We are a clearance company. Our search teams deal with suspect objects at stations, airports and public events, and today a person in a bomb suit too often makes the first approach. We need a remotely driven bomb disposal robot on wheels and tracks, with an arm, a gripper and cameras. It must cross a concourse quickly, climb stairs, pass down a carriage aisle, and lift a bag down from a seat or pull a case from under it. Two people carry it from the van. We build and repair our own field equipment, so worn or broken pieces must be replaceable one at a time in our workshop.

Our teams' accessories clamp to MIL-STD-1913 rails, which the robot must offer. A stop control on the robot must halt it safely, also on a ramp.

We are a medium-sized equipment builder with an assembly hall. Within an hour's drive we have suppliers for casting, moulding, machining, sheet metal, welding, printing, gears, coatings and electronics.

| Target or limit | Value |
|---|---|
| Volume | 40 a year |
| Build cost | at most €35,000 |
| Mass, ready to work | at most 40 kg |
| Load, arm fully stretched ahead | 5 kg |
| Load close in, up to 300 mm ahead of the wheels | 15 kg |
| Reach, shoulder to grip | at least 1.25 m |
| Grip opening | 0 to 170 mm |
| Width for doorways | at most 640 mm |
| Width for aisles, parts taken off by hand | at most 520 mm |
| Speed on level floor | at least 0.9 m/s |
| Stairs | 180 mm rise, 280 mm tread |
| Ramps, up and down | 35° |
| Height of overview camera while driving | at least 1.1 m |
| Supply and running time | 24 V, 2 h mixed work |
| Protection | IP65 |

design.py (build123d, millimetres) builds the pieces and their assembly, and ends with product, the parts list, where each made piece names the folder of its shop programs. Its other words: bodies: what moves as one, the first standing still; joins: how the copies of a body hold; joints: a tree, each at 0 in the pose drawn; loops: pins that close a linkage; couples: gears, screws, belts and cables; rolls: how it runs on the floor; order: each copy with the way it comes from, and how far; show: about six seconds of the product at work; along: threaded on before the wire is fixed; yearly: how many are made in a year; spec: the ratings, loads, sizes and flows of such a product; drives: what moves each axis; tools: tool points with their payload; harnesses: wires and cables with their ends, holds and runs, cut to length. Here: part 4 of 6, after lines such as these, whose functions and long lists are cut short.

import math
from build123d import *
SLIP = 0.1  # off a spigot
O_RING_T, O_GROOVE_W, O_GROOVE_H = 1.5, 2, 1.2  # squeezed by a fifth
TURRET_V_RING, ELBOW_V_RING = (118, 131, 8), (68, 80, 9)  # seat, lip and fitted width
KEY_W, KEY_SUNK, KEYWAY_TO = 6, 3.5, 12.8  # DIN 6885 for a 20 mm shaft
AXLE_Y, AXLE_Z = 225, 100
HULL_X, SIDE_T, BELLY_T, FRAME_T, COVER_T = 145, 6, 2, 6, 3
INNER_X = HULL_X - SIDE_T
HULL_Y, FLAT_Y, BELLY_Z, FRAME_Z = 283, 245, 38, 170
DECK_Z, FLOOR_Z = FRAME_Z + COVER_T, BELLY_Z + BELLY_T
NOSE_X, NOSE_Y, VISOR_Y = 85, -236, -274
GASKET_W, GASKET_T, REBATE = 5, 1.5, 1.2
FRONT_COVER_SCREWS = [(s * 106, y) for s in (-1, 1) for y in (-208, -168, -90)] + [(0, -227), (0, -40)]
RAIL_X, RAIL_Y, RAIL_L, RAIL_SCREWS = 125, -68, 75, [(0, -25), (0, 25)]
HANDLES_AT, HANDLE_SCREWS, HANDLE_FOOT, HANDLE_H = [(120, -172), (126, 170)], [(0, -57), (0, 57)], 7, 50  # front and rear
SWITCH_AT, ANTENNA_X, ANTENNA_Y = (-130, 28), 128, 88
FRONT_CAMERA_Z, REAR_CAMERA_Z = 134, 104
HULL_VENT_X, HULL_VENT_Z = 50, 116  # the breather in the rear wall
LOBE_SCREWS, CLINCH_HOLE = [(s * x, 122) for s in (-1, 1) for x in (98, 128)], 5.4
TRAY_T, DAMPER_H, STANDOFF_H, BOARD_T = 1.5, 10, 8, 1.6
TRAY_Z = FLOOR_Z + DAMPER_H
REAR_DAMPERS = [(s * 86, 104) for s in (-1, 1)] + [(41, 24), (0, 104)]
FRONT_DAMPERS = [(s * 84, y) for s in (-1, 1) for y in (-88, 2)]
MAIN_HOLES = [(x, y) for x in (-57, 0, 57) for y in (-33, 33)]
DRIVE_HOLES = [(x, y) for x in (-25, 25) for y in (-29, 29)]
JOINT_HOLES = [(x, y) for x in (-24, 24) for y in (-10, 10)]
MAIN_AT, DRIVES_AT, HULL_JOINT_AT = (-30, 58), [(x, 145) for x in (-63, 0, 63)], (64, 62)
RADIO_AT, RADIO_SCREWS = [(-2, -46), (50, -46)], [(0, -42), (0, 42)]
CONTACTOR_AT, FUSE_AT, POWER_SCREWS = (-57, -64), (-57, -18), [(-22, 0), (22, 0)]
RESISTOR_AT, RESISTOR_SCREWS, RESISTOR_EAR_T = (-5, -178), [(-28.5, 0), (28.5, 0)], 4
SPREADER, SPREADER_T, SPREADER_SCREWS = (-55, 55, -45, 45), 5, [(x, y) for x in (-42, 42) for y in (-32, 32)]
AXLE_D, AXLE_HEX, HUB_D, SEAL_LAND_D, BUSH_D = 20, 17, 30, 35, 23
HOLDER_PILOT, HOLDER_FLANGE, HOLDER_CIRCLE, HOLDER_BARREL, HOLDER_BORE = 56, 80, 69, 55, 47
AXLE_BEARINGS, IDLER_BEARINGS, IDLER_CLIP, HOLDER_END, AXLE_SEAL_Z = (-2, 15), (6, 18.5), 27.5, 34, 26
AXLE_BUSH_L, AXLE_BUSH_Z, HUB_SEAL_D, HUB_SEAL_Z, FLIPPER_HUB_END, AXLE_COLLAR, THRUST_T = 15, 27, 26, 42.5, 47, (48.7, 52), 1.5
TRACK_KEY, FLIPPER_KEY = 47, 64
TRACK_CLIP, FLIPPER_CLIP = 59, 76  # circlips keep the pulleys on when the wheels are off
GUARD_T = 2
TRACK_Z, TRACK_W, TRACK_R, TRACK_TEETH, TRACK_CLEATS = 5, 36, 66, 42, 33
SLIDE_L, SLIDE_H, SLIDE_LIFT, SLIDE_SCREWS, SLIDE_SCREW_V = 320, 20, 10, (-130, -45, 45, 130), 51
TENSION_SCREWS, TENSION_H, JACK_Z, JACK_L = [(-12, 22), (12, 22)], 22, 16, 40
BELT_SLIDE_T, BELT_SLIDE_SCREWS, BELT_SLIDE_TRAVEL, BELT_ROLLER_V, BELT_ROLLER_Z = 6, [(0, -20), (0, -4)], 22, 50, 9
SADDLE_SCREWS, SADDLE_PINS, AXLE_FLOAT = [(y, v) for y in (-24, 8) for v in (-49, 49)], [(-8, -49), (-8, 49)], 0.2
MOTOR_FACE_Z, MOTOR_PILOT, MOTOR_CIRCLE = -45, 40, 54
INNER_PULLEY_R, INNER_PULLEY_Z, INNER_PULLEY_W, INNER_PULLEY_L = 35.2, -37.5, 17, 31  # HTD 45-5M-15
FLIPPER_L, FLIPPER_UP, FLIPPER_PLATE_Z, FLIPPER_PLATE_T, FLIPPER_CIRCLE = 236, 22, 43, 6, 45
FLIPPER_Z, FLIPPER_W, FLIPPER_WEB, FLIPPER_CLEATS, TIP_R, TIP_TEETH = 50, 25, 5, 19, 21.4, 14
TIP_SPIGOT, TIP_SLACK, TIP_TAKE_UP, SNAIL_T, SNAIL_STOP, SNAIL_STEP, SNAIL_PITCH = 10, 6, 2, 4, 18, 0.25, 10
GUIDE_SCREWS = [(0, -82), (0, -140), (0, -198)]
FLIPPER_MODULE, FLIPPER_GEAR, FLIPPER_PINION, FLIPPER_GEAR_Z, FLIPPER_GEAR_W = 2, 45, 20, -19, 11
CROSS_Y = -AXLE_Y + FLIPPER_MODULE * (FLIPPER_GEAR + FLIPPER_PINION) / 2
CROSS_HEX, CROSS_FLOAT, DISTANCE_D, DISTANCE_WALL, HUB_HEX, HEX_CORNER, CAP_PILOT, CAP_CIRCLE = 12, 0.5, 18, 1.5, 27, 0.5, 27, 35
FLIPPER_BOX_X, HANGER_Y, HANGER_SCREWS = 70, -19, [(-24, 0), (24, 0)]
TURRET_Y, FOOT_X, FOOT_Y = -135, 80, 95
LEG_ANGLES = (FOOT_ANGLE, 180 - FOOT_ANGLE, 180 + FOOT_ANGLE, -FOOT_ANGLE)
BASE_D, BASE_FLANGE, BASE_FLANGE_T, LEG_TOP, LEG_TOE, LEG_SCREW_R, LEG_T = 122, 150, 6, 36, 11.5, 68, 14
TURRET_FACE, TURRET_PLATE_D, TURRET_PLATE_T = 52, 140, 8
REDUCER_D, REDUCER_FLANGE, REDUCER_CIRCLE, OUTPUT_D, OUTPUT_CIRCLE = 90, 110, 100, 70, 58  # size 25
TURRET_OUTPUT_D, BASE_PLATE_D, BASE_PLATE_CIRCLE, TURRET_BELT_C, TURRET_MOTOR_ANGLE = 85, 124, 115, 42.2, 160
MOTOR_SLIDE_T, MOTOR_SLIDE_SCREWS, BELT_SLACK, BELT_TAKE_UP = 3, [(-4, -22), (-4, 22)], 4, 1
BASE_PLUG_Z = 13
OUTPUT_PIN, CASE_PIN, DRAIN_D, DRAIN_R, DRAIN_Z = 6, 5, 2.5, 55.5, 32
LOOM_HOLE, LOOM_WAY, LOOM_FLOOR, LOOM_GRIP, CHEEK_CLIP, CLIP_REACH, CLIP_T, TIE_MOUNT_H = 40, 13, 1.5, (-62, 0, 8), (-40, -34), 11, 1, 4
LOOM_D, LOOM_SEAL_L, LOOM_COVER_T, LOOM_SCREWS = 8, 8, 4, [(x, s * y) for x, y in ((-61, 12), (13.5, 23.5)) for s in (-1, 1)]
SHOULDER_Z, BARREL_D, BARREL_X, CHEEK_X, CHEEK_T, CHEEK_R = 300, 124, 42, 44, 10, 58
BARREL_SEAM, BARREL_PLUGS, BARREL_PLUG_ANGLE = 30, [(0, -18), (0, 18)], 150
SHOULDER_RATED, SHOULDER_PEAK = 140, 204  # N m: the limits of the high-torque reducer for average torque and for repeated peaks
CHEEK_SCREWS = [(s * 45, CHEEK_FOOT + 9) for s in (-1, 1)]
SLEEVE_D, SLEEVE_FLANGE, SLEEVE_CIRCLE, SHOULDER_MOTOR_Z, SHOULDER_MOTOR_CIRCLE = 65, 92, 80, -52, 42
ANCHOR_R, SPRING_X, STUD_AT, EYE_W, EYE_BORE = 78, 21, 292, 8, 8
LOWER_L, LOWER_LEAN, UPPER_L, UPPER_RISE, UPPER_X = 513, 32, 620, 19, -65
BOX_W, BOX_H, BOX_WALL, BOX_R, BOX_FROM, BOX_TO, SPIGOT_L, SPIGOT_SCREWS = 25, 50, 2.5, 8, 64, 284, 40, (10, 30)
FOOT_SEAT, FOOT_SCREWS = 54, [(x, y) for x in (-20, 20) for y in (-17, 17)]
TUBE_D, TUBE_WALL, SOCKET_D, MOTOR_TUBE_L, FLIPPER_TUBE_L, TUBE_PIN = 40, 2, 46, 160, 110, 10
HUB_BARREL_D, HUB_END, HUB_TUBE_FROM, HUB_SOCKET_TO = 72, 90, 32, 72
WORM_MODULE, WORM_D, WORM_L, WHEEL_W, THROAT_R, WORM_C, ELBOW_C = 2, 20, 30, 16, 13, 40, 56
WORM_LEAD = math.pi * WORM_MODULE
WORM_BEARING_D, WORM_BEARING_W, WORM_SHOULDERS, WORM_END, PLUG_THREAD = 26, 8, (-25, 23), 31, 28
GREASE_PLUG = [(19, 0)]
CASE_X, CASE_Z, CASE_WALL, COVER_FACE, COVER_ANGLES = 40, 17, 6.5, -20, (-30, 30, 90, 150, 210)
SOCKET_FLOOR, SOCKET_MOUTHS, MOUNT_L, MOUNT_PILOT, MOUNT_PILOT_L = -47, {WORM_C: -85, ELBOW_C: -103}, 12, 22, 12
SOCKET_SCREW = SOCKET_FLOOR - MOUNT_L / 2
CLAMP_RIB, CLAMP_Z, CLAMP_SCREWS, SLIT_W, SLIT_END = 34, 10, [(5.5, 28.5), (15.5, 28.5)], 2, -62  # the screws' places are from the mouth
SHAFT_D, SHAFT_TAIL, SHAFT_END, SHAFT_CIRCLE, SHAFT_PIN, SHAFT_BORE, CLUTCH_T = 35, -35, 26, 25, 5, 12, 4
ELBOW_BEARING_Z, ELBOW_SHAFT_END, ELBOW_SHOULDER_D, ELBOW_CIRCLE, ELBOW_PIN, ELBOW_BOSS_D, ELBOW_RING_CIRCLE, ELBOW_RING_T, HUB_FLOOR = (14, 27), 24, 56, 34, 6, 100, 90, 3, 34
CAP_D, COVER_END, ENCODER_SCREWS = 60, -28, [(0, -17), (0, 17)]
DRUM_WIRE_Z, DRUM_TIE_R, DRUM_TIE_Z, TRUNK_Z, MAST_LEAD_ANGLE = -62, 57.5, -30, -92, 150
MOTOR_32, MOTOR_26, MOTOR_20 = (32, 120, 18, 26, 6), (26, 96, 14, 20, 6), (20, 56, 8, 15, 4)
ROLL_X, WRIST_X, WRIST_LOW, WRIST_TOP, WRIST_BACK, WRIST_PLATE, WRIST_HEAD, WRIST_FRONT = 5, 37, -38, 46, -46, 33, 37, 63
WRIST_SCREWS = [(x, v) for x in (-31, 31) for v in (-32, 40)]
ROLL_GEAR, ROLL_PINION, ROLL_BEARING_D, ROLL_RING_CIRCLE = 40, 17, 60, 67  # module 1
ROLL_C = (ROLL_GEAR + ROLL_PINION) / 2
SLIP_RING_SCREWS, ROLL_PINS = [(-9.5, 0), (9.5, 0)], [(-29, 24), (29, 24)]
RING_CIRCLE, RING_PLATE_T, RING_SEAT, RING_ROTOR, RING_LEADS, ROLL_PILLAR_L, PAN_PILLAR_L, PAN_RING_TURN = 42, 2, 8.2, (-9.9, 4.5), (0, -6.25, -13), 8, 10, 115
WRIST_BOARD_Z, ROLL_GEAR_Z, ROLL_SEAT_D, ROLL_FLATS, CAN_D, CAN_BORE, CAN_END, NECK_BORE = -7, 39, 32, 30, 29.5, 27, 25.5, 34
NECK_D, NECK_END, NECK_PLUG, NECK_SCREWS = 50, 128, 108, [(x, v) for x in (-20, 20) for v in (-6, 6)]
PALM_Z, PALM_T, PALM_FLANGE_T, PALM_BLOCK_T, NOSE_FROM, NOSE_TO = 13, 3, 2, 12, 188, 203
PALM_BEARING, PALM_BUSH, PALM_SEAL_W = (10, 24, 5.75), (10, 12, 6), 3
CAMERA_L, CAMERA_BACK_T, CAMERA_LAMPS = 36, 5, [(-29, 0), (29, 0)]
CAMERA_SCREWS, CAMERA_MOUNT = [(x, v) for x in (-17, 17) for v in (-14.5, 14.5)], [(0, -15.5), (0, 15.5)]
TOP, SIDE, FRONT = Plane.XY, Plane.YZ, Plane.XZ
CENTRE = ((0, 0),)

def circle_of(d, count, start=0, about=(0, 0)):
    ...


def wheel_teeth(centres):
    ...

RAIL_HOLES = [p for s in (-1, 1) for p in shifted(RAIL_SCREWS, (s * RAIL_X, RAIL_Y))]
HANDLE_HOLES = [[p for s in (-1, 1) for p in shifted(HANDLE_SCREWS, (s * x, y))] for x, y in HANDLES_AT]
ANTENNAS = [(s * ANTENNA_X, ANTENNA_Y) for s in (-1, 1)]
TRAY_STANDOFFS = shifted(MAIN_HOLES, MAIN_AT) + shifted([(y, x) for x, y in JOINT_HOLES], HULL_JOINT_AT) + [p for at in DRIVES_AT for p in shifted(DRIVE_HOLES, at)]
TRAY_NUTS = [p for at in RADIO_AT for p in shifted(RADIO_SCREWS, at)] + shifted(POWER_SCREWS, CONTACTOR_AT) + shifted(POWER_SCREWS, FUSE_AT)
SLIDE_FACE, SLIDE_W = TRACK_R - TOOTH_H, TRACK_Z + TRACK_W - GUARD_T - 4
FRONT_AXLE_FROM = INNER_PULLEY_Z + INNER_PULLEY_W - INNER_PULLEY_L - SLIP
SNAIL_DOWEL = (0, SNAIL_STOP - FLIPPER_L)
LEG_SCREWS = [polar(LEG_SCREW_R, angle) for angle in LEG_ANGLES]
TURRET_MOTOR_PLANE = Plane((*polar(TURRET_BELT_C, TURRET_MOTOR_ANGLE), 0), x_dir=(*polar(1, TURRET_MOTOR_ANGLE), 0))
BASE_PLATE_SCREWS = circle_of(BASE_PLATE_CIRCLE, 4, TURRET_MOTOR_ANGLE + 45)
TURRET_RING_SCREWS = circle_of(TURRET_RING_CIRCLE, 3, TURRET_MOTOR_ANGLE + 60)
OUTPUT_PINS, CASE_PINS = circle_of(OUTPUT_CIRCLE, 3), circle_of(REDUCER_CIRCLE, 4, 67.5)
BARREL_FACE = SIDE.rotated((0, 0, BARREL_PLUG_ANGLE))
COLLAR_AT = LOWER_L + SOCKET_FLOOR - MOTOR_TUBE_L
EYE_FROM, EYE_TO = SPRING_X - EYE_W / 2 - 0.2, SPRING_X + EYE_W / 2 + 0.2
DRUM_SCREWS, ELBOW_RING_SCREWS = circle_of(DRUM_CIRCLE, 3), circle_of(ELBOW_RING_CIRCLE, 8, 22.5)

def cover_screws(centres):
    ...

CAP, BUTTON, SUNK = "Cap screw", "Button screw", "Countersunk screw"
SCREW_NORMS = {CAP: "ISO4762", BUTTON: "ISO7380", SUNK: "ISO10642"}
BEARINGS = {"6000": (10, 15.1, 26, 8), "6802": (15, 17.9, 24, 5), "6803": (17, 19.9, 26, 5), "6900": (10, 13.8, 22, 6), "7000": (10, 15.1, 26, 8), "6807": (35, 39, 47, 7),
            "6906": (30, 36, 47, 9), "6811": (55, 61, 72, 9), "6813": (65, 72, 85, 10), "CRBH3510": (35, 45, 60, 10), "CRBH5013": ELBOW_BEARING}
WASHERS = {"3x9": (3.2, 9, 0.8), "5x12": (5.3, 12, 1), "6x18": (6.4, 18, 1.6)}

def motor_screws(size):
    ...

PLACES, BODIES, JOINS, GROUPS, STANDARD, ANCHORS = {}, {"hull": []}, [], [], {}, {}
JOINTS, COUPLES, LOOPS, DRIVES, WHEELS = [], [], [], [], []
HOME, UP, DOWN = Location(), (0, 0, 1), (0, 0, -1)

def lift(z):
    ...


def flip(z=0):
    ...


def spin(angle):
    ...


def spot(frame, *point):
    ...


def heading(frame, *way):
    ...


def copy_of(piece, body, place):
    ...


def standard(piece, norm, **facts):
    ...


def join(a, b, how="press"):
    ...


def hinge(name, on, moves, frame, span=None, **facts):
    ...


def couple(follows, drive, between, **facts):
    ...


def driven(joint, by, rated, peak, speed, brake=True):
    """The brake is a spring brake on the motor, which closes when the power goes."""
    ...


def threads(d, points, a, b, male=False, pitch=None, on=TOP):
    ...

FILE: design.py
class Bench:
    """The steps that build one group. A copy comes from its own +z unless another way is given, in its own frame."""

    def __init__(self, name):
        self.name, self.steps = name, []

    def step(self, names, frame, way=UP, travel=40, **how):
        self.steps.append({"put": names, **({} if {"path", "in_place"} & set(how) else {"from": heading(frame, *way), "travel": travel}), **how})
        return names

    def put(self, piece, body, place, way=UP, travel=40, **how):
        return self.step([copy_of(piece, body, place)], place, way, travel, **how)[0]

    def several(self, piece, body, frame, points, way=UP, travel=12, **how):
        return self.step([copy_of(piece, body, frame * Pos(u, v)) for u, v in points], frame, way, travel, **how)

    def screws(self, kind, d, length, body, frame, points=CENTRE, **how):
        piece = standard(f"{kind} M{d}x{length}", f"{SCREW_NORMS[kind]} M{d}x{length}", finish="stainless steel")
        return self.several(piece, body, frame, points, **{"travel": length + 1, **how})

    def washer_screw(self, size, d, length, body, frame, **how):
        self.put(standard(f"Washer {size}", f"stainless washer {size}", material="stainless steel 304"), body, frame, (0, 1, 0), 30)
        return self.screws(BUTTON, d, length, body, frame * lift(WASHERS[size][2]), **how)

    def sealed_screws(self, length, frame, points):
        self.several("Sealing washer", "hull", frame, points)
        self.screws(BUTTON, 5, length, "hull", frame * lift(1), points)

    def clinch_nuts(self, sheet, frame, points):
        for nut in self.several(standard("Clinch nut", "CLINCH M4"), "hull", frame, points):
            join(nut, sheet)

    def bearing(self, size, place, outer_body, inner_body, travel=30):
        norm = {"7000": "angular contact ball bearing 7000 10x26x8, 30 degrees", "CRBH3510": "sealed crossed roller bearing 35x60x10",
                "CRBH5013": "sealed crossed roller bearing 50x80x13, 20.9 kN static"}.get(size)
        inside, _, outside, width = BEARINGS[size]
        norm = norm or (f"BEARING {size}" if inside < 20 and size != "6802" else f"sealed ball bearing {size} 2RS {inside}x{outside}x{width}")
        rings = [copy_of(standard(f"Bearing {size} {ring}", norm, material="bearing steel 100Cr6"), body, place) for ring, body in (("outer", outer_body), ("inner", inner_body))]
        return self.step(rings, place, UP, travel)

    def circlip(self, shaft, body, place, travel=25, **how):
        return self.put(standard(f"Circlip {shaft}", f"circlip DIN 471 {shaft}", material="spring steel", flexible=True), body, place, UP, travel, **how)

    def dowel(self, d, length, body, place, *into):
        pin = self.put(standard(f"Dowel {d}x{length}", f"hardened dowel pin {d} h8 x {length}", material="stainless steel 420"), body, place, UP, length + 2)
        for other in into:
            join(pin, other, "glue")  # retaining compound

    def pillars(self, length, body, frame, points):
        ends = threads(3, CENTRE, 0, -3 if length <= 10 else -5, male=True) + threads(3, CENTRE, length, max(length - 7, 0.5))
        self.several(standard(f"Pillar M3x{length}", f"hexagon spacer M3 x {length}, male and female", material="aluminium 6061-T6", threads=ends), body, frame, points)

    def motor(self, name, body, rotor, place, turn=0, travel=40):
        return self.step([copy_of(name, body, place), copy_of(f"{name} shaft", rotor, place * spin(turn))], place, DOWN, travel)

    def slip_ring(self, body, rotor, floor, height):
        """On two pillars that stand on floor; its rotor points back at the floor."""
        face, pillars = floor * lift(height + RING_PLATE_T), circle_of(RING_CIRCLE, 2)
        place = face * flip()
        self.pillars(height, body, floor, pillars)
        self.put("Slip ring plate", body, floor * lift(height))
        self.screws(BUTTON, 3, 6, body, face, pillars)
        self.step([copy_of("Slip ring", body, place), copy_of("Slip ring rotor", rotor, place * lift(RING_ROTOR[0]))], face)
        self.screws(CAP, 2.5, 4, body, face * lift(2), SLIP_RING_SCREWS)
        return place

    def board(self, piece, body, place, holes, travel=40):
        name = self.put(piece, body, place, UP, travel)
        self.screws(BUTTON, 3, 6, body, place * lift(BOARD_T), holes)
        return name

    def belt(self, piece, body, place):
        return self.put(piece, body, place, in_place="wound")  # an endless belt is laid in slack, and its pulleys go into the loop

    def o_ring(self, inside, body, place, way=DOWN):
        return self.put(standard(f"O-ring {inside}", f"ORING {inside}x{O_RING_T}", material="rubber NBR", finish="black rubber"), body, place, way, 50)

    def tie_mount(self, name, on, body, place, **how):
        """Bonded where place says; the cable runs along its x."""
        piece = standard("Tie mount", "bonded cable tie mount 10x10", material="PA6", finish="black plastic")
        ANCHORS[name] = join(self.put(piece, body, place, **{"travel": 10, **how}), on, "glue"), place

    def p_clip(self, name, cable, body, place):
        piece = standard(f"P clip {cable}", f"nylon P-clip for a {cable} mm cable", material="PA6", finish="black plastic")
        ANCHORS[name] = self.put(piece, body, place, UP, 10), place * Pos(0, -CLIP_REACH, cable / 2 + CLIP_T)
        self.screws(BUTTON, 3, 8, body, place * lift(2 * CLIP_T))

    def take(self, group, frame=HOME, way=UP, travel=60, **how):
        GROUPS.append({"group": group.name, "steps": group.steps})
        self.step(["@" + group.name], frame, way, travel, **how)


def seated(rings, housing, shaft):
    join(rings[0], housing)
    join(rings[1], shaft)


def small_camera(bench, name, body, frame):
    """Its back is screwed on from the front, before the shell closes it."""
    base = Bench(name)
    back = base.put("Camera back", body, frame)
    join(base.put("Link grommet", body, frame * lift(CAMERA_BACK_T)), back, "glue")
    base.put("Camera module", body, frame * lift(CAMERA_BACK_T))
    base.screws(SUNK, 3, 10, body, frame * flip(), CAMERA_LAMPS)
    bench.take(base, frame)
    bench.screws(SUNK, 4, 10, body, frame * lift(CAMERA_BACK_T), CAMERA_MOUNT, travel=40)
    shell = bench.put("Camera shell", body, frame)
    bench.screws(BUTTON, 3, 35, body, frame * lift(CAMERA_L), CAMERA_SCREWS)
    for piece, at in (("Lens window", CENTRE), ("Lamp window", CAMERA_LAMPS)):
        for window in bench.several(piece, body, frame * lift(CAMERA_L - 2), at):
            join(window, shell, "glue")


def worm_box(joint, c, frame, output, shaft_piece, tube_piece, fixed, moving):
    """Gearmotor with brake, worm, wheel, overload clutch and encoder; c is the centres, and output the frame of the shaft.
    The wheel can slip on its cone, but is listed with the shaft's body"""
    bench, clutch, drive, rotor = Bench(f"{joint} gear"), Bench(f"{joint} clutch"), Bench(f"{joint} motor"), f"{joint} worm"
    size, plate = ("Elbow", "Elbow clutch plate") if c == ELBOW_C else ("Worm", "Clutch plate")
    socket = frame * Pos(0, -c)
    line = socket * Location(SIDE)
    shaft = clutch.put(shaft_piece, moving, output)
    wheel = clutch.put(f"{size} wheel", moving, frame * spin(-90), DOWN, 50)
    clutch.put(plate, moving, output * lift(-12), DOWN)
    clutch.put("Disc spring", moving, output * flip(-12))
    clutch.put("Clutch nut", moving, output * flip(-14.5))
    pin, pin_circle, pin_z = ((ELBOW_PIN, 14), ELBOW_CIRCLE, ELBOW_SHAFT_END - 7) if c == ELBOW_C else ((SHAFT_PIN, 18), SHAFT_CIRCLE, SHAFT_END - 6)
    for at in circle_of(pin_circle, 3, 30) if shaft_piece != "Flipper sleeve" else ():
        clutch.dowel(*pin, moving, output * Pos(*at, pin_z), shaft)
    housing = bench.put(f"{size} housing", fixed, frame)
    first = bench.bearing("7000", line * lift(WORM_SHOULDERS[0] - WORM_BEARING_W), fixed, rotor, 95)
    if c == ELBOW_C:  # one moment bearing carries the shaft; a seal at its tail keeps the grease off the encoder
        face, cover = frame * lift(ELBOW_BEARING_Z[1]), Bench("elbow cover")
        seated(bench.bearing("CRBH5013", frame * lift(ELBOW_BEARING_Z[0]), fixed, moving), housing, shaft)
        bench.put("Elbow ring", fixed, face)
        bench.screws(BUTTON, 4, 10, fixed, face * lift(ELBOW_RING_T), ELBOW_RING_SCREWS)
        bench.take(clutch, frame, DOWN)
        join(cover.put("Elbow cover", fixed, frame), cover.put("Lip seal 17x26", fixed, frame * lift(-26)))
        bench.take(cover, frame, DOWN)
    else:
        seated(bench.bearing("6807", frame * flip(18.5), fixed, moving, 45), housing, shaft)
        bench.take(clutch, frame, DOWN)
        join(bench.put("Lip seal 35x42", fixed, frame * lift(19)), housing)
        rings = bench.bearing("6803", frame * flip(-21), fixed, moving)
        seated(rings, bench.put("Worm cover", fixed, frame, DOWN), shaft)
    bench.screws(BUTTON, 3, 8, fixed, frame * flip(COVER_FACE), cover_screws(c))
    encoder = bench.step([copy_of(piece, body, frame * flip(COVER_END)) for piece, body in (("Encoder", fixed), ("Encoder rotor", moving))], frame, DOWN)
    join(encoder[1], shaft, "glue")
    bench.screws(CAP, 2.5, 10, fixed, frame * flip(COVER_END - 4), ENCODER_SCREWS)
    worm = bench.put("Worm", rotor, line, UP, 115, lead=WORM_LEAD, at=spot(line))
    for pair in (first, bench.bearing("7000", line * lift(WORM_SHOULDERS[1]), fixed, rotor, 40)):
        seated(pair, housing, worm)
    bench.put("Worm plug", fixed, line * lift(WORM_END))
    bench.screws(BUTTON, 5, 6, fixed, frame * Location(FRONT) * lift(c + CASE_Z - 0.8), GREASE_PLUG)
    face = line * lift(SOCKET_FLOOR - MOUNT_L)
    drive.put("Motor mount", fixed, face)
    motor = drive.motor(f"{size} gearmotor", fixed, rotor, face)
    drive.screws(CAP, 3, 12, fixed, face * lift(7), motor_screws(MOTOR_32))
    bench.take(drive, line, DOWN)
    tube = join(bench.put(tube_piece, fixed, line * lift(SOCKET_FLOOR), DOWN, 140), housing, "clamp")
    for side in (lift(22), flip(-22)):
        bench.screws(BUTTON, 5, 12, fixed, socket * Pos(SOCKET_SCREW, 0) * side)
    bench.screws(CAP, 5, 20, fixed, socket * Pos(SOCKET_MOUTHS[c], 0, CLAMP_Z), CLAMP_SCREWS)  # at 3 N m each, the clamp holds over 100 N m of twist
    hinge(rotor, fixed, rotor, line)
    couple(rotor, joint, [worm, wheel], ratio=-wheel_teeth(c))
    return bench, motor, tube


# The hull is TIG welded; its bores and deck are then machined in line, and it is painted
robot = Bench("robot")
FRONT_CAMERA = Pos(0, NOSE_Y, FRONT_CAMERA_Z) * Location(FRONT)
REAR_CAMERA = Pos(0, HULL_Y, REAR_CAMERA_Z) * spin(180) * Location(FRONT)
LOBES = Location(FRONT) * lift(HULL_Y)
robot.put("Belly", "hull", HOME)
robot.clinch_nuts("Belly-1", REAR_CAMERA * flip(-BELLY_T), CAMERA_MOUNT)
robot.clinch_nuts("Belly-1", LOBES * flip(-BELLY_T), LOBE_SCREWS)
bench = Bench("nose wall")
bench.clinch_nuts(join(bench.put("Nose wall", "hull", HOME), "Belly-1", "weld"), FRONT_CAMERA * flip(-BELLY_T), CAMERA_MOUNT)
robot.take(bench, way=(0, 1, 0))
for s, piece in ((-1, "Left hull side"), (1, "Right hull side")):
    join(robot.put(piece, "hull", Pos(s * INNER_X, 0, 0), (s, 0, 0)), "Belly-1", "weld")
    join("Deck frame-1", f"{piece}-1", "weld")
join(robot.put("Deck frame", "hull", lift(FRAME_Z - FRAME_T)), "Belly-1", "weld")
join("Deck frame-1", "Nose wall-1", "weld")
for name, x, y, turn, to_hatch in (("switch", -103, SWITCH_AT[1], 0, (25, 0)), ("antenna 1", -106, 55, 90, (25, 0)), ("antenna 2", 106, 55, 90, (-25, 0)),
                                   ("hull camera 1", 24, -20, 90, (0, 40)), ("hull camera 2", 12, 231, -90, (0, -25))):
    robot.tie_mount(name, "Deck frame-1", "hull", Pos(x, y) * spin(turn) * flip(FRAME_Z - FRAME_T), path=[[0, 0, -5], [*to_hatch, 0], [0, 0, 40]])

for name, frame, wall in (("front camera", FRONT_CAMERA, "Nose wall-1"), ("rear camera", REAR_CAMERA, "Belly-1")):
    small_camera(robot, name, "hull", frame)
    join(robot.put("Wall grommet", "hull", frame * flip(-BELLY_T), path=[heading(frame, 0, 0, -80), [0, 0, 120]]), wall, "glue")
join(robot.put("Vent", "hull", Pos(HULL_VENT_X, HULL_Y, HULL_VENT_Z) * Rot(-90, 0, 0), UP, 8), "Belly-1", "glue")

robot.screws(BUTTON, 4, 6, "hull", LOBES, LOBE_SCREWS)  # they blank the seats for accessories
bench, RESISTOR = Bench("brake resistor"), Pos(*RESISTOR_AT, FLOOR_Z + SPREADER_T)
bench.put("Heat spreader", "hull", RESISTOR * lift(-SPREADER_T))
bench.put("Brake resistor", "hull", RESISTOR)
bench.screws(BUTTON, 4, 8, "hull", RESISTOR * lift(RESISTOR_EAR_T), RESISTOR_SCREWS)
robot.take(bench, path=[[0, 0, 5], [0, 30, 0], [0, 0, 140]])
robot.screws(BUTTON, 4, 8, "hull", RESISTOR * flip(-SPREADER_T - BELLY_T), SPREADER_SCREWS)

# Flipper hubs and front axles
SIDES = ((-1, "left"), (1, "right"))
ACROSS = Rot(0, 90, 0)


def axle_frame(s, y, raised=0):
    return Pos(s * HULL_X, y, AXLE_Z) * Rot(-raised, 0, 0) * Rot(0, 90 * s, 0)


def axle_unit(name, frame, piece, body, place):
    """A holder with its two bearings and its seal, and the shaft that runs in them. The shaft is pressed into the outboard bearing while a tube
    backs its inner ring through the empty inboard seat. The inboard bearing follows, pressed by both rings at once, with shaft and holder on a stepped anvil."""
    bench, sleeved_shaft = Bench(name), Bench(f"{name} with sleeve")
    holder = bench.put("Bearing holder", "hull", frame)
    bench.o_ring(53, "hull", frame * lift(-SIDE_T / 2))
    outboard = bench.bearing("6906", frame * lift(AXLE_BEARINGS[1]), "hull", body)
    join(bench.put("Lip seal 35x47", "hull", frame * lift(AXLE_SEAL_Z)), holder)
    shaft = sleeved_shaft.put(piece, body, place)
    join(sleeved_shaft.put("Seal sleeve", body, place, DOWN, 60), shaft)
    bench.take(sleeved_shaft, place, UP, 70)
    inboard = bench.bearing("6906", frame * flip(AXLE_BEARINGS[0] + BEARINGS["6906"][3]), "hull", body)
    for pair in (outboard, inboard):
        seated(pair, holder, shaft)
    return bench, holder, shaft


hinge("flippers", "hull", "flippers", Pos(0, -AXLE_Y, AXLE_Z) * Rot(0, -90, 0), [-50 - FLIPPER_UP, 75 - FLIPPER_UP])
FRONT_HOLDERS, FRONT_PULLEYS, AXLES = {}, {}, {}
for s, side in SIDES:
    front, hub_frame, axle = axle_frame(s, -AXLE_Y), axle_frame(s, -AXLE_Y, FLIPPER_UP) * spin(90), f"{side} front axle"
    bench, FRONT_HOLDERS[s], hub = axle_unit(f"{side} flipper hub", front, "Flipper hub", "flippers", hub_frame)
    for piece, at in (("Axle bush", flip(FLIPPER_GEAR_Z + AXLE_BUSH_L)), ("Axle bush", lift(AXLE_BUSH_Z)), ("Lip seal 20x26", lift(HUB_SEAL_Z))):
        join(bench.put(piece, "flippers", front * at), hub)
    robot.take(bench, front)
    robot.screws(SUNK, 4, 10, "hull", front * lift(4), circle_of(HOLDER_CIRCLE, 6))
    to_hatch = [[0, 90, 0], [-50 * s, 0, 0], [0, 0, 130]]
    robot.put("Flipper gear", "flippers", hub_frame * lift(FLIPPER_GEAR_Z), path=[[-22 * s, 0, 0], *to_hatch])
    bench, face = Bench(f"{side} front pulley"), INNER_PULLEY_Z + INNER_PULLEY_W - SLIP
    FRONT_PULLEYS[s] = bench.put("Inner pulley", axle, front * flip(face))
    join(bench.put("Thrust washer", axle, front * lift(face)), FRONT_PULLEYS[s], "glue")
    robot.take(bench, path=to_hatch)
    bench = Bench(axle)
    AXLES[axle] = bench.put("Front axle", axle, front)
    bench.put("Thrust washer", axle, front * flip(AXLE_COLLAR[0]), UP, 110)
    robot.take(bench, front, UP, 110)
    robot.circlip(16, axle, front * flip(FRONT_AXLE_FROM), path=[[-6 * s, 0, 0], *to_hatch])
    hinge(axle, "flippers", axle, Pos(s * HULL_X, -AXLE_Y, AXLE_Z) * ACROSS)

# The flippers' worm box
CROSS_TURN = (FLIPPER_UP * FLIPPER_GEAR - 180) % 360 / FLIPPER_PINION
FLIPPER_BOX = Location(Plane((FLIPPER_BOX_X, CROSS_Y, AXLE_Z), x_dir=(0, -1, 0), z_dir=(1, 0, 0)))
bench, FLIPPER_MOTOR, _ = worm_box("cross shaft", WORM_C, FLIPPER_BOX, FLIPPER_BOX * spin(90 + CROSS_TURN), "Flipper sleeve", "Flipper tube", "hull", "cross shaft")
bench.put("Tube hanger", "hull", Pos(FLIPPER_BOX_X, HANGER_Y, AXLE_Z + WORM_C) * Location(FRONT), DOWN)
robot.take(bench, path=[[0, 204, 0], [-12, 0, 0], [0, 0, 120]])
robot.screws(SUNK, 4, 14, "hull", Pos(FLIPPER_BOX_X, HANGER_Y, FRAME_Z), HANGER_SCREWS)

# Travel drives
for s, side in SIDES:
    rear, drive, bench = axle_frame(s, AXLE_Y), f"{side} drive", Bench(f"{side} travel motor")
    bench.put("Motor saddle", "hull", rear)
    motor = bench.motor("Travel motor", "hull", drive, rear * lift(MOTOR_FACE_Z))
    bench.screws(SUNK, 5, 14, "hull", rear * lift(MOTOR_FACE_Z + 6), circle_of(MOTOR_CIRCLE, 4, 45))
    pulley = join(bench.put("Inner pulley", drive, rear * lift(INNER_PULLEY_Z)), motor[1])
    belt = robot.belt("Inner belt", "hull", rear * lift(INNER_PULLEY_Z + 1))
    robot.take(bench, path=[[0, -100, 0], [-60 * s, 0, 0], [0, 0, 130]])
    for y, v in SADDLE_PINS:
        robot.dowel(6, 14, "hull", rear * Pos(v, y, -14), f"{side.title()} hull side-1")
    robot.sealed_screws(16, rear, [(v, y) for y, v in SADDLE_SCREWS])
    bench, _, AXLES[drive] = axle_unit(f"{side} rear axle", rear, "Rear axle", drive, rear)
    bench.circlip(HUB_D, drive, rear * flip(AXLE_BEARINGS[0]))
    robot.take(bench, rear)
    robot.screws(SUNK, 4, 10, "hull", rear * lift(4), circle_of(HOLDER_CIRCLE, 6))
    hinge(drive, "hull", drive, Pos(s * HULL_X, AXLE_Y, AXLE_Z) * ACROSS)
    couple(f"{side} front axle", drive, [FRONT_PULLEYS[s], pulley], belt=belt)
    driven(drive, motor, 21, 40, 570)  # 0.62 N m x 40 x 0.85 at 3,800 rpm

# The cross shaft turns both flippers
for s, side in SIDES:
    cross = axle_frame(s, CROSS_Y, -CROSS_TURN)
    robot.put("Flipper pinion", "cross shaft", cross * lift(FLIPPER_GEAR_Z), path=[[0, 260, 0], [-60 * s, 0, 0], [0, 0, 100]])
    robot.put(f"{side.title()} distance tube", "cross shaft", cross * flip(FLIPPER_GEAR_Z), path=[[0, 260, 0], [-45 * s, 0, 0], [0, 0, 100]])
robot.put("Cross shaft", "cross shaft", Pos(0, CROSS_Y, AXLE_Z) * ACROSS * spin(CROSS_TURN), UP, 300)
for s, side in SIDES:
    cross, bench = axle_frame(s, CROSS_Y), Bench(f"{side} shaft cap")
    robot.put("Pinion spacer", "cross shaft", cross * lift(FLIPPER_GEAR_Z + FLIPPER_GEAR_W))
    cap = bench.put("Shaft cap", "hull", cross)
    bench.o_ring(24, "hull", cross * lift(-SIDE_T / 2))
    join(bench.put("Flanged bush", "hull", cross * flip(1 - SIDE_T)), cap)
    robot.take(bench, cross)
    robot.screws(SUNK, 3, 10, "hull", cross * lift(4), circle_of(CAP_CIRCLE, 3, 90))
hinge("cross shaft", "hull", "cross shaft", FLIPPER_BOX)
couple("cross shaft", "flippers", ["Flipper pinion-2", "Flipper gear-2"], ratio=FLIPPER_GEAR / FLIPPER_PINION)  # each flipper has its own gear pair; both are listed as one body
driven("flippers", FLIPPER_MOTOR, 110, 130, 18)  # 3.3 N m x 30 x 0.52 x 2.25 x 0.95; the peak is at 5 A

# The inner belts' tensioners are pressed down through the rear hatch, and clamped from outside
for s, side in SIDES:
    roller, inside = f"{side} belt roller", axle_frame(s, 0) * spin(90 * s) * flip(-SIDE_T)
    bench, foot = Bench(roller), inside * Pos(0, BELT_ROLLER_V, BELT_SLIDE_T)
    bench.put("Belt slide", "hull", inside)
    pin = bench.put("Roller pin", "hull", foot)
    bench.screws(SUNK, 5, 16, "hull", foot * flip(-BELT_SLIDE_T))
    for z in (BELT_ROLLER_Z, BELT_ROLLER_Z + 8):
        join(bench.bearing("6000", foot * lift(z), f"{roller} {z}", "hull")[1], pin)
        hinge(f"{roller} {z}", "hull", f"{roller} {z}", foot * lift(z + 4))
    bench.washer_screw("5x12", 5, 8, "hull", foot * lift(BELT_ROLLER_Z + 16))
    bench.put("Nut bar", "hull", inside * lift(BELT_SLIDE_T))
    robot.take(bench, path=[[-10 * s, 0, 0], [0, 36 if s > 0 else 6, 0], [-40 * s, 0, 0], [0, 30, 0], [0, 0, 120]])
    robot.sealed_screws(20, inside * flip(-SIDE_T), BELT_SLIDE_SCREWS)

# Tracks and flippers
KEY_SEAT = Pos(AXLE_D / 2 - KEY_SUNK, 0, 0) * Location(SIDE)
standard("Key 6x20", "parallel key DIN 6885 A 6x6x20", material="stainless steel 304")
for s, side in SIDES:
    rear, front, middle, flipper = axle_frame(s, AXLE_Y), axle_frame(s, -AXLE_Y), axle_frame(s, 0) * spin(90 * s), axle_frame(s, -AXLE_Y, FLIPPER_UP)
    drive, axle, idler, tip = f"{side} drive", f"{side} front axle", f"{side} idler", f"{side} tip roller"
    robot.put("Track guard", "hull", Pos(s * (HULL_X + GUARD_T / 2) - GUARD_T / 2, 0, 0), (s, 0, 0), 140)
    robot.put("Tension block", "hull", middle * Pos(0, TENSION_SCREWS[0][1], GUARD_T))
    robot.screws(CAP, 5, 30, "hull", middle * lift(GUARD_T + TENSION_H), TENSION_SCREWS)
    robot.put(standard("Jack screw", f"ISO4017 M6x{JACK_L}", finish="stainless steel"), "hull", middle * Pos(0, SLIDE_FACE - SLIDE_H - JACK_L, GUARD_T + JACK_Z) * Location(FRONT))
    robot.put(standard("Lock nut", "ISO4032 M6", finish="stainless steel"), "hull", middle * Pos(0, TENSION_SCREWS[0][1] + 6, GUARD_T + JACK_Z) * Rot(-90, 0, 0), UP, 20)
    for run in (middle, middle * spin(180)):
        robot.put("Track slide", "hull", run * Pos(0, SLIDE_FACE, GUARD_T))
        robot.screws(CAP, 5, 16, "hull", run * lift(GUARD_T + 8), [(y, SLIDE_SCREW_V) for y in SLIDE_SCREWS])
    robot.put("Key 6x20", drive, rear * lift(TRACK_KEY) * KEY_SEAT)
    bench = Bench(f"{side} track")  # the endless track slides on together with both pulleys
    wheel = bench.put("Idler pulley", idler, front)
    for at in (flip(IDLER_BEARINGS[0] + BEARINGS["6811"][3]), lift(IDLER_BEARINGS[1])):
        seated(bench.bearing("6811", front * at, idler, "hull"), wheel, FRONT_HOLDERS[s])
    belt = bench.belt("Main track", "hull", rear * lift(TRACK_Z))
    pulley = bench.put("Track pulley", drive, rear, path=[[0, -200, 0], [60 * s, 0, 0]])
    robot.take(bench, front, UP, 140)
    robot.circlip(HOLDER_BARREL, "hull", front * lift(IDLER_CLIP))
    robot.circlip(AXLE_D, drive, rear * lift(TRACK_CLIP), 60)
    hinge(idler, "hull", idler, Pos(s * HULL_X, -AXLE_Y, AXLE_Z) * ACROSS)
    couple(idler, drive, [wheel, pulley], belt=belt)
    bench, outside = Bench(f"{side} flipper"), flipper * lift(FLIPPER_PLATE_Z + FLIPPER_PLATE_T)
    plate, snail = bench.put("Flipper plate", "flippers", flipper * lift(FLIPPER_PLATE_Z)), flipper * Pos(0, -FLIPPER_L) * flip(FLIPPER_PLATE_Z)
    bench.dowel(6, 10, "flippers", outside * Pos(*SNAIL_DOWEL) * flip(), plate)
    bench.put("Flipper guide", "flippers", outside)
    end = outside * Pos(0, -FLIPPER_L)
    pin = bench.put("Tip pin", "flippers", end)
    bench.screws(BUTTON, 5, 16, "flippers", flipper * flip(FLIPPER_PLATE_Z), GUIDE_SCREWS)
    bench.put("Snail cam", "flippers", snail)
    bench.washer_screw("6x18", 6, 12, "flippers", snail * lift(SNAIL_T))
    first = bench.bearing("6900", end * lift(4), tip, "flippers")
    roller = bench.put("Tip roller", tip, end)
    for pair in (first, bench.bearing("6900", end * lift(17), tip, "flippers")):
        seated(pair, roller, pin)
    bench.put(standard("Washer 5x12", "stainless washer 5x12", material="stainless steel 304"), "flippers", end * lift(23))
    bench.screws(BUTTON, 5, 8, "flippers", end * lift(24))
    robot.take(bench, flipper, UP, 100)
    robot.screws(SUNK, 5, 12, "flippers", outside, circle_of(FLIPPER_CIRCLE, 6, 30))
    robot.put("Key 6x20", axle, front * lift(FLIPPER_KEY) * KEY_SEAT, UP, 10)
    pulley = robot.put("Flipper pulley", axle, front, UP, 90)
    robot.circlip(AXLE_D, axle, front * lift(FLIPPER_CLIP), 60)
    hinge(tip, "flippers", tip, Pos(*spot(end)) * ACROSS)
    couple(tip, axle, [roller, pulley], belt=robot.belt("Flipper track", "flippers", flipper * lift(FLIPPER_Z)))


# Boards and deck
def fit_tray(bench, dampers, path):
    bench.several("Damper", "hull", lift(FLOOR_Z), dampers, DOWN)
    bench.screws(BUTTON, 3, 5, "hull", lift(TRAY_Z + TRAY_T), dampers)
    robot.take(bench, path=path)
    robot.screws(BUTTON, 3, 5, "hull", flip(BELLY_Z), [(-x, y) for x, y in dampers])


bench, ON_TRAY = Bench("front tray"), lift(TRAY_Z + TRAY_T)
bench.put("Front tray", "hull", lift(TRAY_Z))
bench.clinch_nuts("Front tray-1", flip(TRAY_Z), [(-x, y) for x, y in TRAY_NUTS])
for piece, at in (("Data radio", RADIO_AT[0]), ("Video radio", RADIO_AT[1]), ("Contactor", CONTACTOR_AT), ("Fuse holder", FUSE_AT)):
    bench.put(piece, "hull", ON_TRAY * Pos(*at))
bench.screws(BUTTON, 4, 6, "hull", ON_TRAY * lift(2), TRAY_NUTS)
for name, radio, x in (("arm", "Data radio-1", -20), ("turret", "Data radio-1", 3), ("brake resistor", "Data radio-1", 16), ("flippers", "Video radio-1", 33)):
    bench.tie_mount(name, radio, "hull", ON_TRAY * Pos(x, -66, 18) * spin(-90))
fit_tray(bench, FRONT_DAMPERS, [[0, 122, 0], [0, 0, 140]])
bench, BOARDS_Z = Bench("rear tray"), TRAY_Z + STANDOFF_H
bench.put("Rear tray", "hull", lift(TRAY_Z))
for standoff in bench.several(standard("Standoff", f"STANDOFF M3x{STANDOFF_H}"), "hull", lift(TRAY_Z), TRAY_STANDOFFS, DOWN):
    join(standoff, "Rear tray-1")
MAIN_PLACE, HULL_JOINT_PLACE, DRIVE_PLACES = Pos(*MAIN_AT, BOARDS_Z), Pos(*HULL_JOINT_AT, BOARDS_Z) * spin(90), [Pos(*at, BOARDS_Z) for at in DRIVES_AT]
bench.board("Main board", "hull", MAIN_PLACE, MAIN_HOLES)
bench.board("Joint board", "hull", HULL_JOINT_PLACE, JOINT_HOLES)
for place in DRIVE_PLACES:
    bench.board("Drive board", "hull", place, DRIVE_HOLES)
fit_tray(bench, REAR_DAMPERS, [[0, 0, 140]])
SWITCH = Pos(*SWITCH_AT, FRAME_Z)
robot.step([copy_of(piece, "hull", SWITCH) for piece in ("Main switch", "Switch knob")], SWITCH)
robot.several("Antenna", "hull", lift(FRAME_Z), ANTENNAS, travel=25)
for piece in ("Front gasket", "Rear gasket"):
    robot.put(piece, "hull", lift(FRAME_Z - REBATE))
robot.put("Front cover", "hull", lift(FRAME_Z))
robot.screws(BUTTON, 4, 8, "hull", lift(DECK_Z), FRONT_COVER_SCREWS)
robot.several("Deck rail", "hull", lift(DECK_Z), [(s * RAIL_X, RAIL_Y) for s in (-1, 1)])
robot.screws(CAP, 4, 12, "hull", lift(DECK_Z + 4), RAIL_HOLES)
for (x, y), holes, z in zip(HANDLES_AT, HANDLE_HOLES, (DECK_Z, FRAME_Z)):  # the front ones stand on the cover
    robot.several("Carrying handle", "hull", lift(z), [(-x, y), (x, y)])
    robot.screws(CAP, 5, 16, "hull", lift(z + HANDLE_FOOT), holes, travel=60)

# The arm is built and wired on the bench. Turret: 4:1 gearmotor, 3:1 belt, 100:1 strain wave
BASE = Pos(0, TURRET_Y, DECK_Z)
TURRET, UNDER_BASE, OVER_MOTOR = BASE * lift(TURRET_FACE), BASE * lift(-COVER_T), BASE * Location(TURRET_MOTOR_PLANE)
TURRET_MOTOR = OVER_MOTOR * lift(-COVER_T - MOTOR_SLIDE_T)
arm, bench, drive = Bench("arm"), Bench("turret floor"), Bench("turret motor")
arm.put("Turret base", "hull", BASE)
arm.screws(BUTTON, 5, 6, "hull", BASE * Location(FRONT) * Pos(0, BASE_PLUG_Z, BASE_D / 2 - 1))
for angle in LEG_ANGLES:
    arm.put("Base leg", "hull", BASE * spin(angle), (1, 0, 0))
arm.screws(BUTTON, 5, 16, "hull", BASE * lift(LEG_TOP + BASE_FLANGE_T), LEG_SCREWS)
arm.screws(SUNK, 5, 16, "hull", BASE * flip(REBATE), LEG_SCREWS)
arm.put("Turret gasket", "hull", BASE, DOWN)
join(arm.put("Turret V-ring", "hull", TURRET * lift(-1 - TURRET_V_RING[2])), "Turret base-1")
arm.o_ring(REDUCER_D, "hull", BASE * lift(LEG_TOP - O_GROOVE_W / 2), UP)
unit = arm.step([copy_of(piece, body, TURRET) for piece, body in (("Turret reducer", "hull"), ("Turret flexspline", "turret"), ("Turret wave generator", "turret input"))], TURRET, UP, 60)
arm.screws(CAP, 4, 16, "hull", TURRET * lift(-8), circle_of(REDUCER_CIRCLE, 8))
join(arm.put("Turret pulley", "turret input", BASE * lift(2), DOWN), unit[2])
arm.belt("Turret belt", "hull", BASE * lift(3.5) * spin(TURRET_MOTOR_ANGLE + 90))
bench.clinch_nuts(bench.put("Turret motor plate", "hull", UNDER_BASE), OVER_MOTOR, MOTOR_SLIDE_SCREWS)
bench.step([copy_of("Turret slip ring", "hull", UNDER_BASE), copy_of("Turret slip ring rotor", "turret", BASE)], BASE, DOWN)
bench.screws(BUTTON, 3, 6, "hull", UNDER_BASE * flip(-3), [(-x, y) for x, y in TURRET_RING_SCREWS])
arm.take(bench, BASE, DOWN)
arm.screws(BUTTON, 3, 8, "hull", UNDER_BASE * flip(), [(-x, y) for x, y in BASE_PLATE_SCREWS])
drive.put("Motor slide", "hull", TURRET_MOTOR)
motor = drive.motor("Turret gearmotor", "hull", "turret rotor", TURRET_MOTOR)
drive.screws(SUNK, 3, 8, "hull", TURRET_MOTOR * lift(MOTOR_SLIDE_T), motor_screws(MOTOR_32))
join(drive.put("Turret pinion", "turret rotor", OVER_MOTOR * lift(2)), motor[1])
arm.take(drive, path=[heading(OVER_MOTOR, -BELT_SLACK, 0, 0), [0, 0, -40]])
arm.screws(BUTTON, 4, 8, "hull", TURRET_MOTOR * flip(), [(-x, y) for x, y in MOTOR_SLIDE_SCREWS])
bench = Bench("turret plate")
join(bench.put("Turret plate", "turret", TURRET), bench.put("Cable tube", "turret", BASE, DOWN), "glue")
arm.take(bench)
arm.screws(SUNK, 6, 16, "turret", TURRET * lift(TURRET_PLATE_T), circle_of(OUTPUT_CIRCLE, 6, 30))
arm.put("Loom seal", "turret", TURRET * Pos(*LOOM_GRIP))
arm.put("Loom cover", "turret", TURRET)
arm.screws(BUTTON, 3, 10, "turret", TURRET * lift(TURRET_PLATE_T + LOOM_COVER_T), LOOM_SCREWS)
hinge("turret", "hull", "turret", TURRET, [-180, 180])
hinge("turret input", "hull", "turret input", TURRET * lift(-33))
hinge("turret rotor", "hull", "turret rotor", TURRET_MOTOR)
couple("turret input", "turret", [unit[2], unit[1]], ratio=-100, unit=True)
couple("turret rotor", "turret input", ["Turret pinion-1", "Turret pulley-1"], belt="Turret belt-1")
driven("turret", motor, 60, 100, 20)  # 0.09 N m x 1,200 x 0.6 at 4,000 rpm

# Shoulder: 25:1 gearmotor, 100:1 strain wave of the high-torque series; a standard or light unit of this size must not be fitted
SHOULDER = Pos(0, TURRET_Y, SHOULDER_Z)
LINK = SHOULDER * Rot(-LOWER_LEAN, 0, 0)
BARREL = LINK * Location(SIDE)
RIGHT_CHEEK, LEFT_CHEEK = (SHOULDER * spin(turn) * Location(SIDE) * lift(CHEEK_X) for turn in (0, 180))
REDUCER = RIGHT_CHEEK * flip(-16)
bench = Bench("shoulder gear")
bench.put("Right cheek", "turret", RIGHT_CHEEK)
unit = bench.step([copy_of("Shoulder reducer", "turret", REDUCER), copy_of("Shoulder flexspline", "lower link", BARREL * flip(28)),
                   copy_of("Shoulder wave generator", "shoulder rotor", REDUCER * spin(180))], REDUCER)
bench.screws(CAP, 4, 16, "turret", REDUCER * lift(-8), circle_of(REDUCER_CIRCLE, 8))
for at in CASE_PINS:
    bench.dowel(CASE_PIN, 18, "turret", RIGHT_CHEEK * Pos(*at, -8), "Right cheek-1")
for at in OUTPUT_PINS:
    bench.dowel(OUTPUT_PIN, 14, "lower link", BARREL * Pos(*at) * flip(35), unit[1])
bench.put("Reducer cap", "turret", RIGHT_CHEEK * lift(CHEEK_T))
bench.screws(BUTTON, 3, 8, "turret", RIGHT_CHEEK * lift(CHEEK_T + 2.5), circle_of(REDUCER_CIRCLE + 4, 4, 22.5))
bench.put("Shoulder barrel", "lower link", BARREL, DOWN)
bench.screws(BUTTON, 4, 6, "lower link", BARREL * Location(BARREL_FACE) * lift(BARREL_D / 2 - 2), BARREL_PLUGS)
bench.screws(CAP, 6, 16, "lower link", BARREL * flip(20), circle_of(OUTPUT_CIRCLE, 6, 30))
seated(bench.bearing("6813", BARREL * flip(-32), "lower link", "turret"), "Shoulder barrel-1", "Motor sleeve-1")
bench.put("Link foot", "lower link", LINK * lift(FOOT_SEAT))
bench.screws(BUTTON, 6, 16, "lower link", LINK * lift(FOOT_SEAT + 6), FOOT_SCREWS)
arm.take(bench)
bench = Bench("shoulder motor")
bench.put("Left cheek", "turret", LEFT_CHEEK)
bench.put("Motor sleeve", "turret", LEFT_CHEEK, UP, 75)
motor = bench.motor("Shoulder motor", "turret", "shoulder rotor", LEFT_CHEEK * flip(SHOULDER_MOTOR_Z), travel=100)
bench.screws(SUNK, 5, 12, "turret", LEFT_CHEEK * flip(SHOULDER_MOTOR_Z - 5), circle_of(SHOULDER_MOTOR_CIRCLE, 4, 45))
bench.put("Motor cap", "turret", LEFT_CHEEK * lift(CHEEK_T + 3))
bench.screws(BUTTON, 4, 14, "turret", LEFT_CHEEK * lift(CHEEK_T + 6), circle_of(SLEEVE_CIRCLE, 4, 45))
join(bench.put("Plug grommet", "turret", LEFT_CHEEK * lift(CHEEK_T + 34)), "Motor cap-1", "glue")
bench.p_clip("cheek", 7, "turret", LEFT_CHEEK * Pos(*CHEEK_CLIP, CHEEK_T) * spin(-90))
arm.take(bench, LEFT_CHEEK, UP, 100)
for frame in (RIGHT_CHEEK, LEFT_CHEEK):
    arm.screws(BUTTON, 8, 25, "turret", frame * lift(CHEEK_T), CHEEK_SCREWS)
hinge("shoulder", "turret", "lower link", BARREL, [LOWER_LEAN - 90, LOWER_LEAN + 90])
hinge("shoulder rotor", "turret", "shoulder rotor", BARREL)
couple("shoulder rotor", "shoulder", [unit[2], unit[1]], ratio=-100, unit=True)
driven("shoulder", motor, SHOULDER_RATED, SHOULDER_PEAK, 12)  # the motor could give more: its drive board's current limit keeps it within the reducer's repeated peak
# At full stretch with 5 kg the shoulder is asked 155 N m; the gas springs carry 23 of them, and speeding up takes 11.

# Lower link and gas springs
arm.put("Lower tube", "lower link", LINK * lift(BOX_FROM), UP, 45)
arm.put("Link collar", "lower link", LINK * lift(COLLAR_AT), UP, 45)
for turn in (0, 180):
    arm.screws(BUTTON, 6, 12, "lower link", LINK * spin(turn) * Location(FRONT) * lift(BOX_H / 2), [(0, z) for at in SPIGOT_SCREWS for z in (BOX_FROM + at, BOX_TO - at)])
ANCHOR, STUD = SHOULDER * lift(ANCHOR_R), Pos(*spot(LINK, 0, 0, STUD_AT))
SPRING_LINE = STUD.position - ANCHOR.position
SPRING_TURN = Rot(-math.degrees(math.atan2(SPRING_LINE.Y, SPRING_LINE.Z)), 0, 0) * Location(SIDE)
for s, side in SIDES:
    bench, out = Bench(f"{side} gas spring"), Rot(0, 90 * s, 0)
    bench.step([copy_of(piece, body, eye * Pos(s * SPRING_X, 0) * SPRING_TURN) for piece, body, eye in (("Gas spring", "spring tubes", STUD), ("Gas spring rod", "spring rods", ANCHOR))], HOME)
    bench.put("Anchor stud", "turret", ANCHOR * out)
    bench.screws(BUTTON, 5, 8, "turret", ANCHOR * out * flip(EYE_FROM))
    bench.put("Spring stud", "lower link", STUD * out, DOWN)
    arm.take(bench, LINK, (0, -1, 0))
    arm.screws(CAP, 5, 20, "turret", ANCHOR * out * lift(CHEEK_X + CHEEK_T))
    arm.washer_screw("5x12", 5, 25, "lower link", STUD * out * lift(EYE_TO))
hinge("spring eye", "turret", "spring rods", ANCHOR * ACROSS)  # the two springs move alike, and share their bodies
JOINTS.append({"name": "spring stroke", "type": "slide", "on": "spring rods", "moves": "spring tubes", "at": spot(STUD), "axis": heading(SPRING_TURN, 0, 1, 0), "range": [-17, 83]})
LOOPS.append({"between": ["spring tubes", "lower link"], "at": spot(STUD), "axis": [1, 0, 0]})

# Elbow and upper link: 66:1 gearmotor, 46:1 worm
ELBOW_BEND = LOWER_LEAN + 90 - UPPER_RISE
ELBOW = LINK * Location(Plane((0, ELBOW_C, LOWER_L), x_dir=UP, z_dir=(-1, 0, 0)))
UPPER = ELBOW * spin(-ELBOW_BEND)
bench, motor, tube = worm_box("elbow", ELBOW_C, ELBOW, UPPER, "Elbow shaft", "Motor tube", "lower link", "upper link")
arm.take(bench, LINK)
join(tube, "Link collar-1", "glue")
arm.dowel(4, 45, "lower link", LINK * lift(COLLAR_AT + TUBE_PIN - 5) * ACROSS * lift(-22.5), "Link collar-1")
join(arm.put("Collar grommet", "lower link", LINK * Pos(0, SOCKET_D / 2, COLLAR_AT + TUBE_PIN + 2) * Rot(-90, 0, 0)), "Link collar-1", "glue")
ELBOW_BOARD, MAST_LEAD = ELBOW * flip(COVER_END - 15) * spin(180), ELBOW * spin(MAST_LEAD_ANGLE)
arm.pillars(15, "lower link", ELBOW * flip(COVER_END), JOINT_HOLES)
card = arm.put("Joint board", "lower link", ELBOW_BOARD)
join(arm.put("Board grommet", "lower link", ELBOW_BOARD * lift(BOARD_T)), card, "glue")
for length, holes in ((30, JOINT_HOLES[:2]), (60, JOINT_HOLES[2:])):
    arm.pillars(length, "lower link", ELBOW_BOARD * lift(BOARD_T), holes)
arm.put("Elbow drum", "lower link", ELBOW, DOWN, 100)

arm.screws(CAP, 3, 8, "lower link", ELBOW * flip(COVER_FACE - 3), [(-x, y) for x, y in DRUM_SCREWS])
bench = Bench("elbow hub")
bench.put("Elbow hub", "upper link", UPPER)
join(bench.put("Elbow V-ring", "upper link", UPPER * flip(ELBOW_BEARING_Z[1] + ELBOW_RING_T + ELBOW_V_RING[2])), "Elbow hub-1")
arm.take(bench, UPPER)
arm.screws(CAP, 5, 20, "upper link", UPPER * lift(HUB_FLOOR), circle_of(ELBOW_CIRCLE, 6))
hinge("elbow", "lower link", "upper link", ELBOW, [ELBOW_BEND - 162, ELBOW_BEND + 18])
driven("elbow", motor, 120, 135, 15)  # 5 N m x 46 x 0.52; the peak is what the clutch surely holds

# Wrist pitch: 36:1 gearmotor, 30:1 worm
WRIST_GEAR = UPPER * Pos(UPPER_L, -WORM_C, -UPPER_X) * Rot(180, 0, 0)
DISC = Pos(*spot(WRIST_GEAR)) * ACROSS
bench, motor, tube = worm_box("wrist", WORM_C, WRIST_GEAR, DISC, "Output shaft", "Upper tube", "upper link", "wrist")
arm.take(bench, UPPER, (1, 0, 0))
join(tube, "Elbow hub-1", "glue")
arm.dowel(4, 45, "upper link", UPPER * Pos(HUB_TUBE_FROM + 2 * TUBE_PIN, 0, -UPPER_X - 22.5), "Elbow hub-1")
hinge("wrist", "upper link", "wrist", WRIST_GEAR, [-90 - UPPER_RISE, 90 - UPPER_RISE])
driven("wrist", motor, 50, 60, 20)  # 3.3 N m x 30 x 0.52, at half the motor's speed; the peak is at 5 A, and 15 kg ask 45

# Wrist and roll: 500:1 gearmotor, 40:17 spur pair
GRIPPER = Pos(*spot(DISC, 0, 0, ROLL_X - UPPER_X))
WRIST, PALM = GRIPPER * Location(FRONT), GRIPPER * spin(180)
WRIST_WALL = WRIST * Location(SIDE) * lift(5 - WRIST_X)
WRIST_BOARD = WRIST_WALL * Pos(0, WRIST_BOARD_Z, 45) * spin(90)
arm.put("Wrist disc", "wrist", DISC)
arm.put("Wrist box", "wrist", WRIST, (1, 0, 0))
arm.screws(CAP, 4, 20, "wrist", WRIST_WALL, circle_of(SHAFT_CIRCLE, 6))
arm.pillars(45, "wrist", WRIST_BOARD * lift(-45), JOINT_HOLES)
bench, plate = Bench("roll motor"), WRIST * lift(WRIST_PLATE)
bench.put("Roll plate", "wrist", plate)
for at in ROLL_PINS:
    bench.dowel(4, 10, "wrist", plate * Pos(*at), "Roll plate-1")
ROLL_MOTOR = plate * Pos(0, ROLL_C)
motor = bench.motor("Gripper gearmotor", "wrist", "roll rotor", ROLL_MOTOR, turn=90)
bench.screws(SUNK, 3, 10, "wrist", WRIST * Pos(0, ROLL_C, WRIST_HEAD), motor_screws(MOTOR_26))
join(bench.put("Roll pinion", "roll rotor", WRIST * Pos(0, ROLL_C, ROLL_GEAR_Z) * spin(90)), motor[1], "glue")
ROLL_SLIP_RING = bench.slip_ring("wrist", "gripper", plate * flip(), ROLL_PILLAR_L)
arm.take(bench, WRIST, UP, 105)
bench = Bench("roll head")
join(bench.put("Gripper neck", "gripper", WRIST), "Slip ring rotor-1", "glue")  # in soft silicone, which spares the slip ring's bearings
bench.put(standard("Set screw", "ISO4026 M4x6", finish="stainless steel"), "gripper", WRIST * Pos(0, NECK_D / 2, NECK_PLUG) * Rot(-90, 0, 0), UP, 10)  # shuts the neck's test port
bench.put("Roll ring", "wrist", WRIST * lift(WRIST_FRONT), DOWN, 50)
seated(bench.bearing("CRBH3510", WRIST * flip(WRIST_FRONT), "wrist", "gripper", 50), "Roll head-1", "Gripper neck-1")
bench.circlip(35, "gripper", WRIST * flip(WRIST_FRONT - 10), 40)
join(bench.put("Roll gear", "gripper", WRIST * lift(ROLL_GEAR_Z), DOWN), "Gripper neck-1", "glue")
bench.put("Roll head", "wrist", WRIST, DOWN, 50)
bench.screws(BUTTON, 3, 8, "wrist", WRIST * lift(WRIST_FRONT + 3), circle_of(ROLL_RING_CIRCLE, 6, 30))
arm.take(bench, WRIST)
arm.screws(CAP, 4, 35, "wrist", WRIST * lift(WRIST_FRONT - 4), WRIST_SCREWS)
card = arm.board("Small joint board", "wrist", WRIST_BOARD, JOINT_HOLES)
join(arm.put("Wrist grommet", "wrist", WRIST_BOARD * lift(BOARD_T)), card, "glue")
hinge("gripper roll", "wrist", "gripper", WRIST * lift(WRIST_FRONT))
hinge("roll rotor", "wrist", "roll rotor", ROLL_MOTOR)
couple("roll rotor", "gripper roll", ["Roll pinion-1", "Roll gear-1"], ratio=-ROLL_GEAR / ROLL_PINION)
driven("gripper roll", motor, 10, 13, 55)  # 4.5 N m x 40 / 17 x 0.95

# Gripper: 500:1 gearmotor, lead screw, and a link from its nut to the crank of each finger
bench, block = Bench("jaw motor"), WRIST * lift(NECK_END)
bench.put("Palm block", "gripper", block)
bench.o_ring(NECK_BORE - 3, "gripper", block * lift(-SIDE_T / 2))
for piece, place in (("Palm bush", lift), ("Lip seal 10x14", flip)):
    join(bench.put(piece, "gripper", block * place(PALM_BLOCK_T - PALM_BUSH[2])), "Palm block-1")
JAW_MOTOR = bench.motor("Gripper gearmotor", "gripper", "jaw screw", block)
bench.screws(CAP, 3, 14, "gripper", block * lift(PALM_BLOCK_T - 4), motor_screws(MOTOR_26))
arm.take(bench, WRIST, UP, 105)
arm.screws(CAP, 4, 16, "gripper", block * lift(6), NECK_SCREWS)
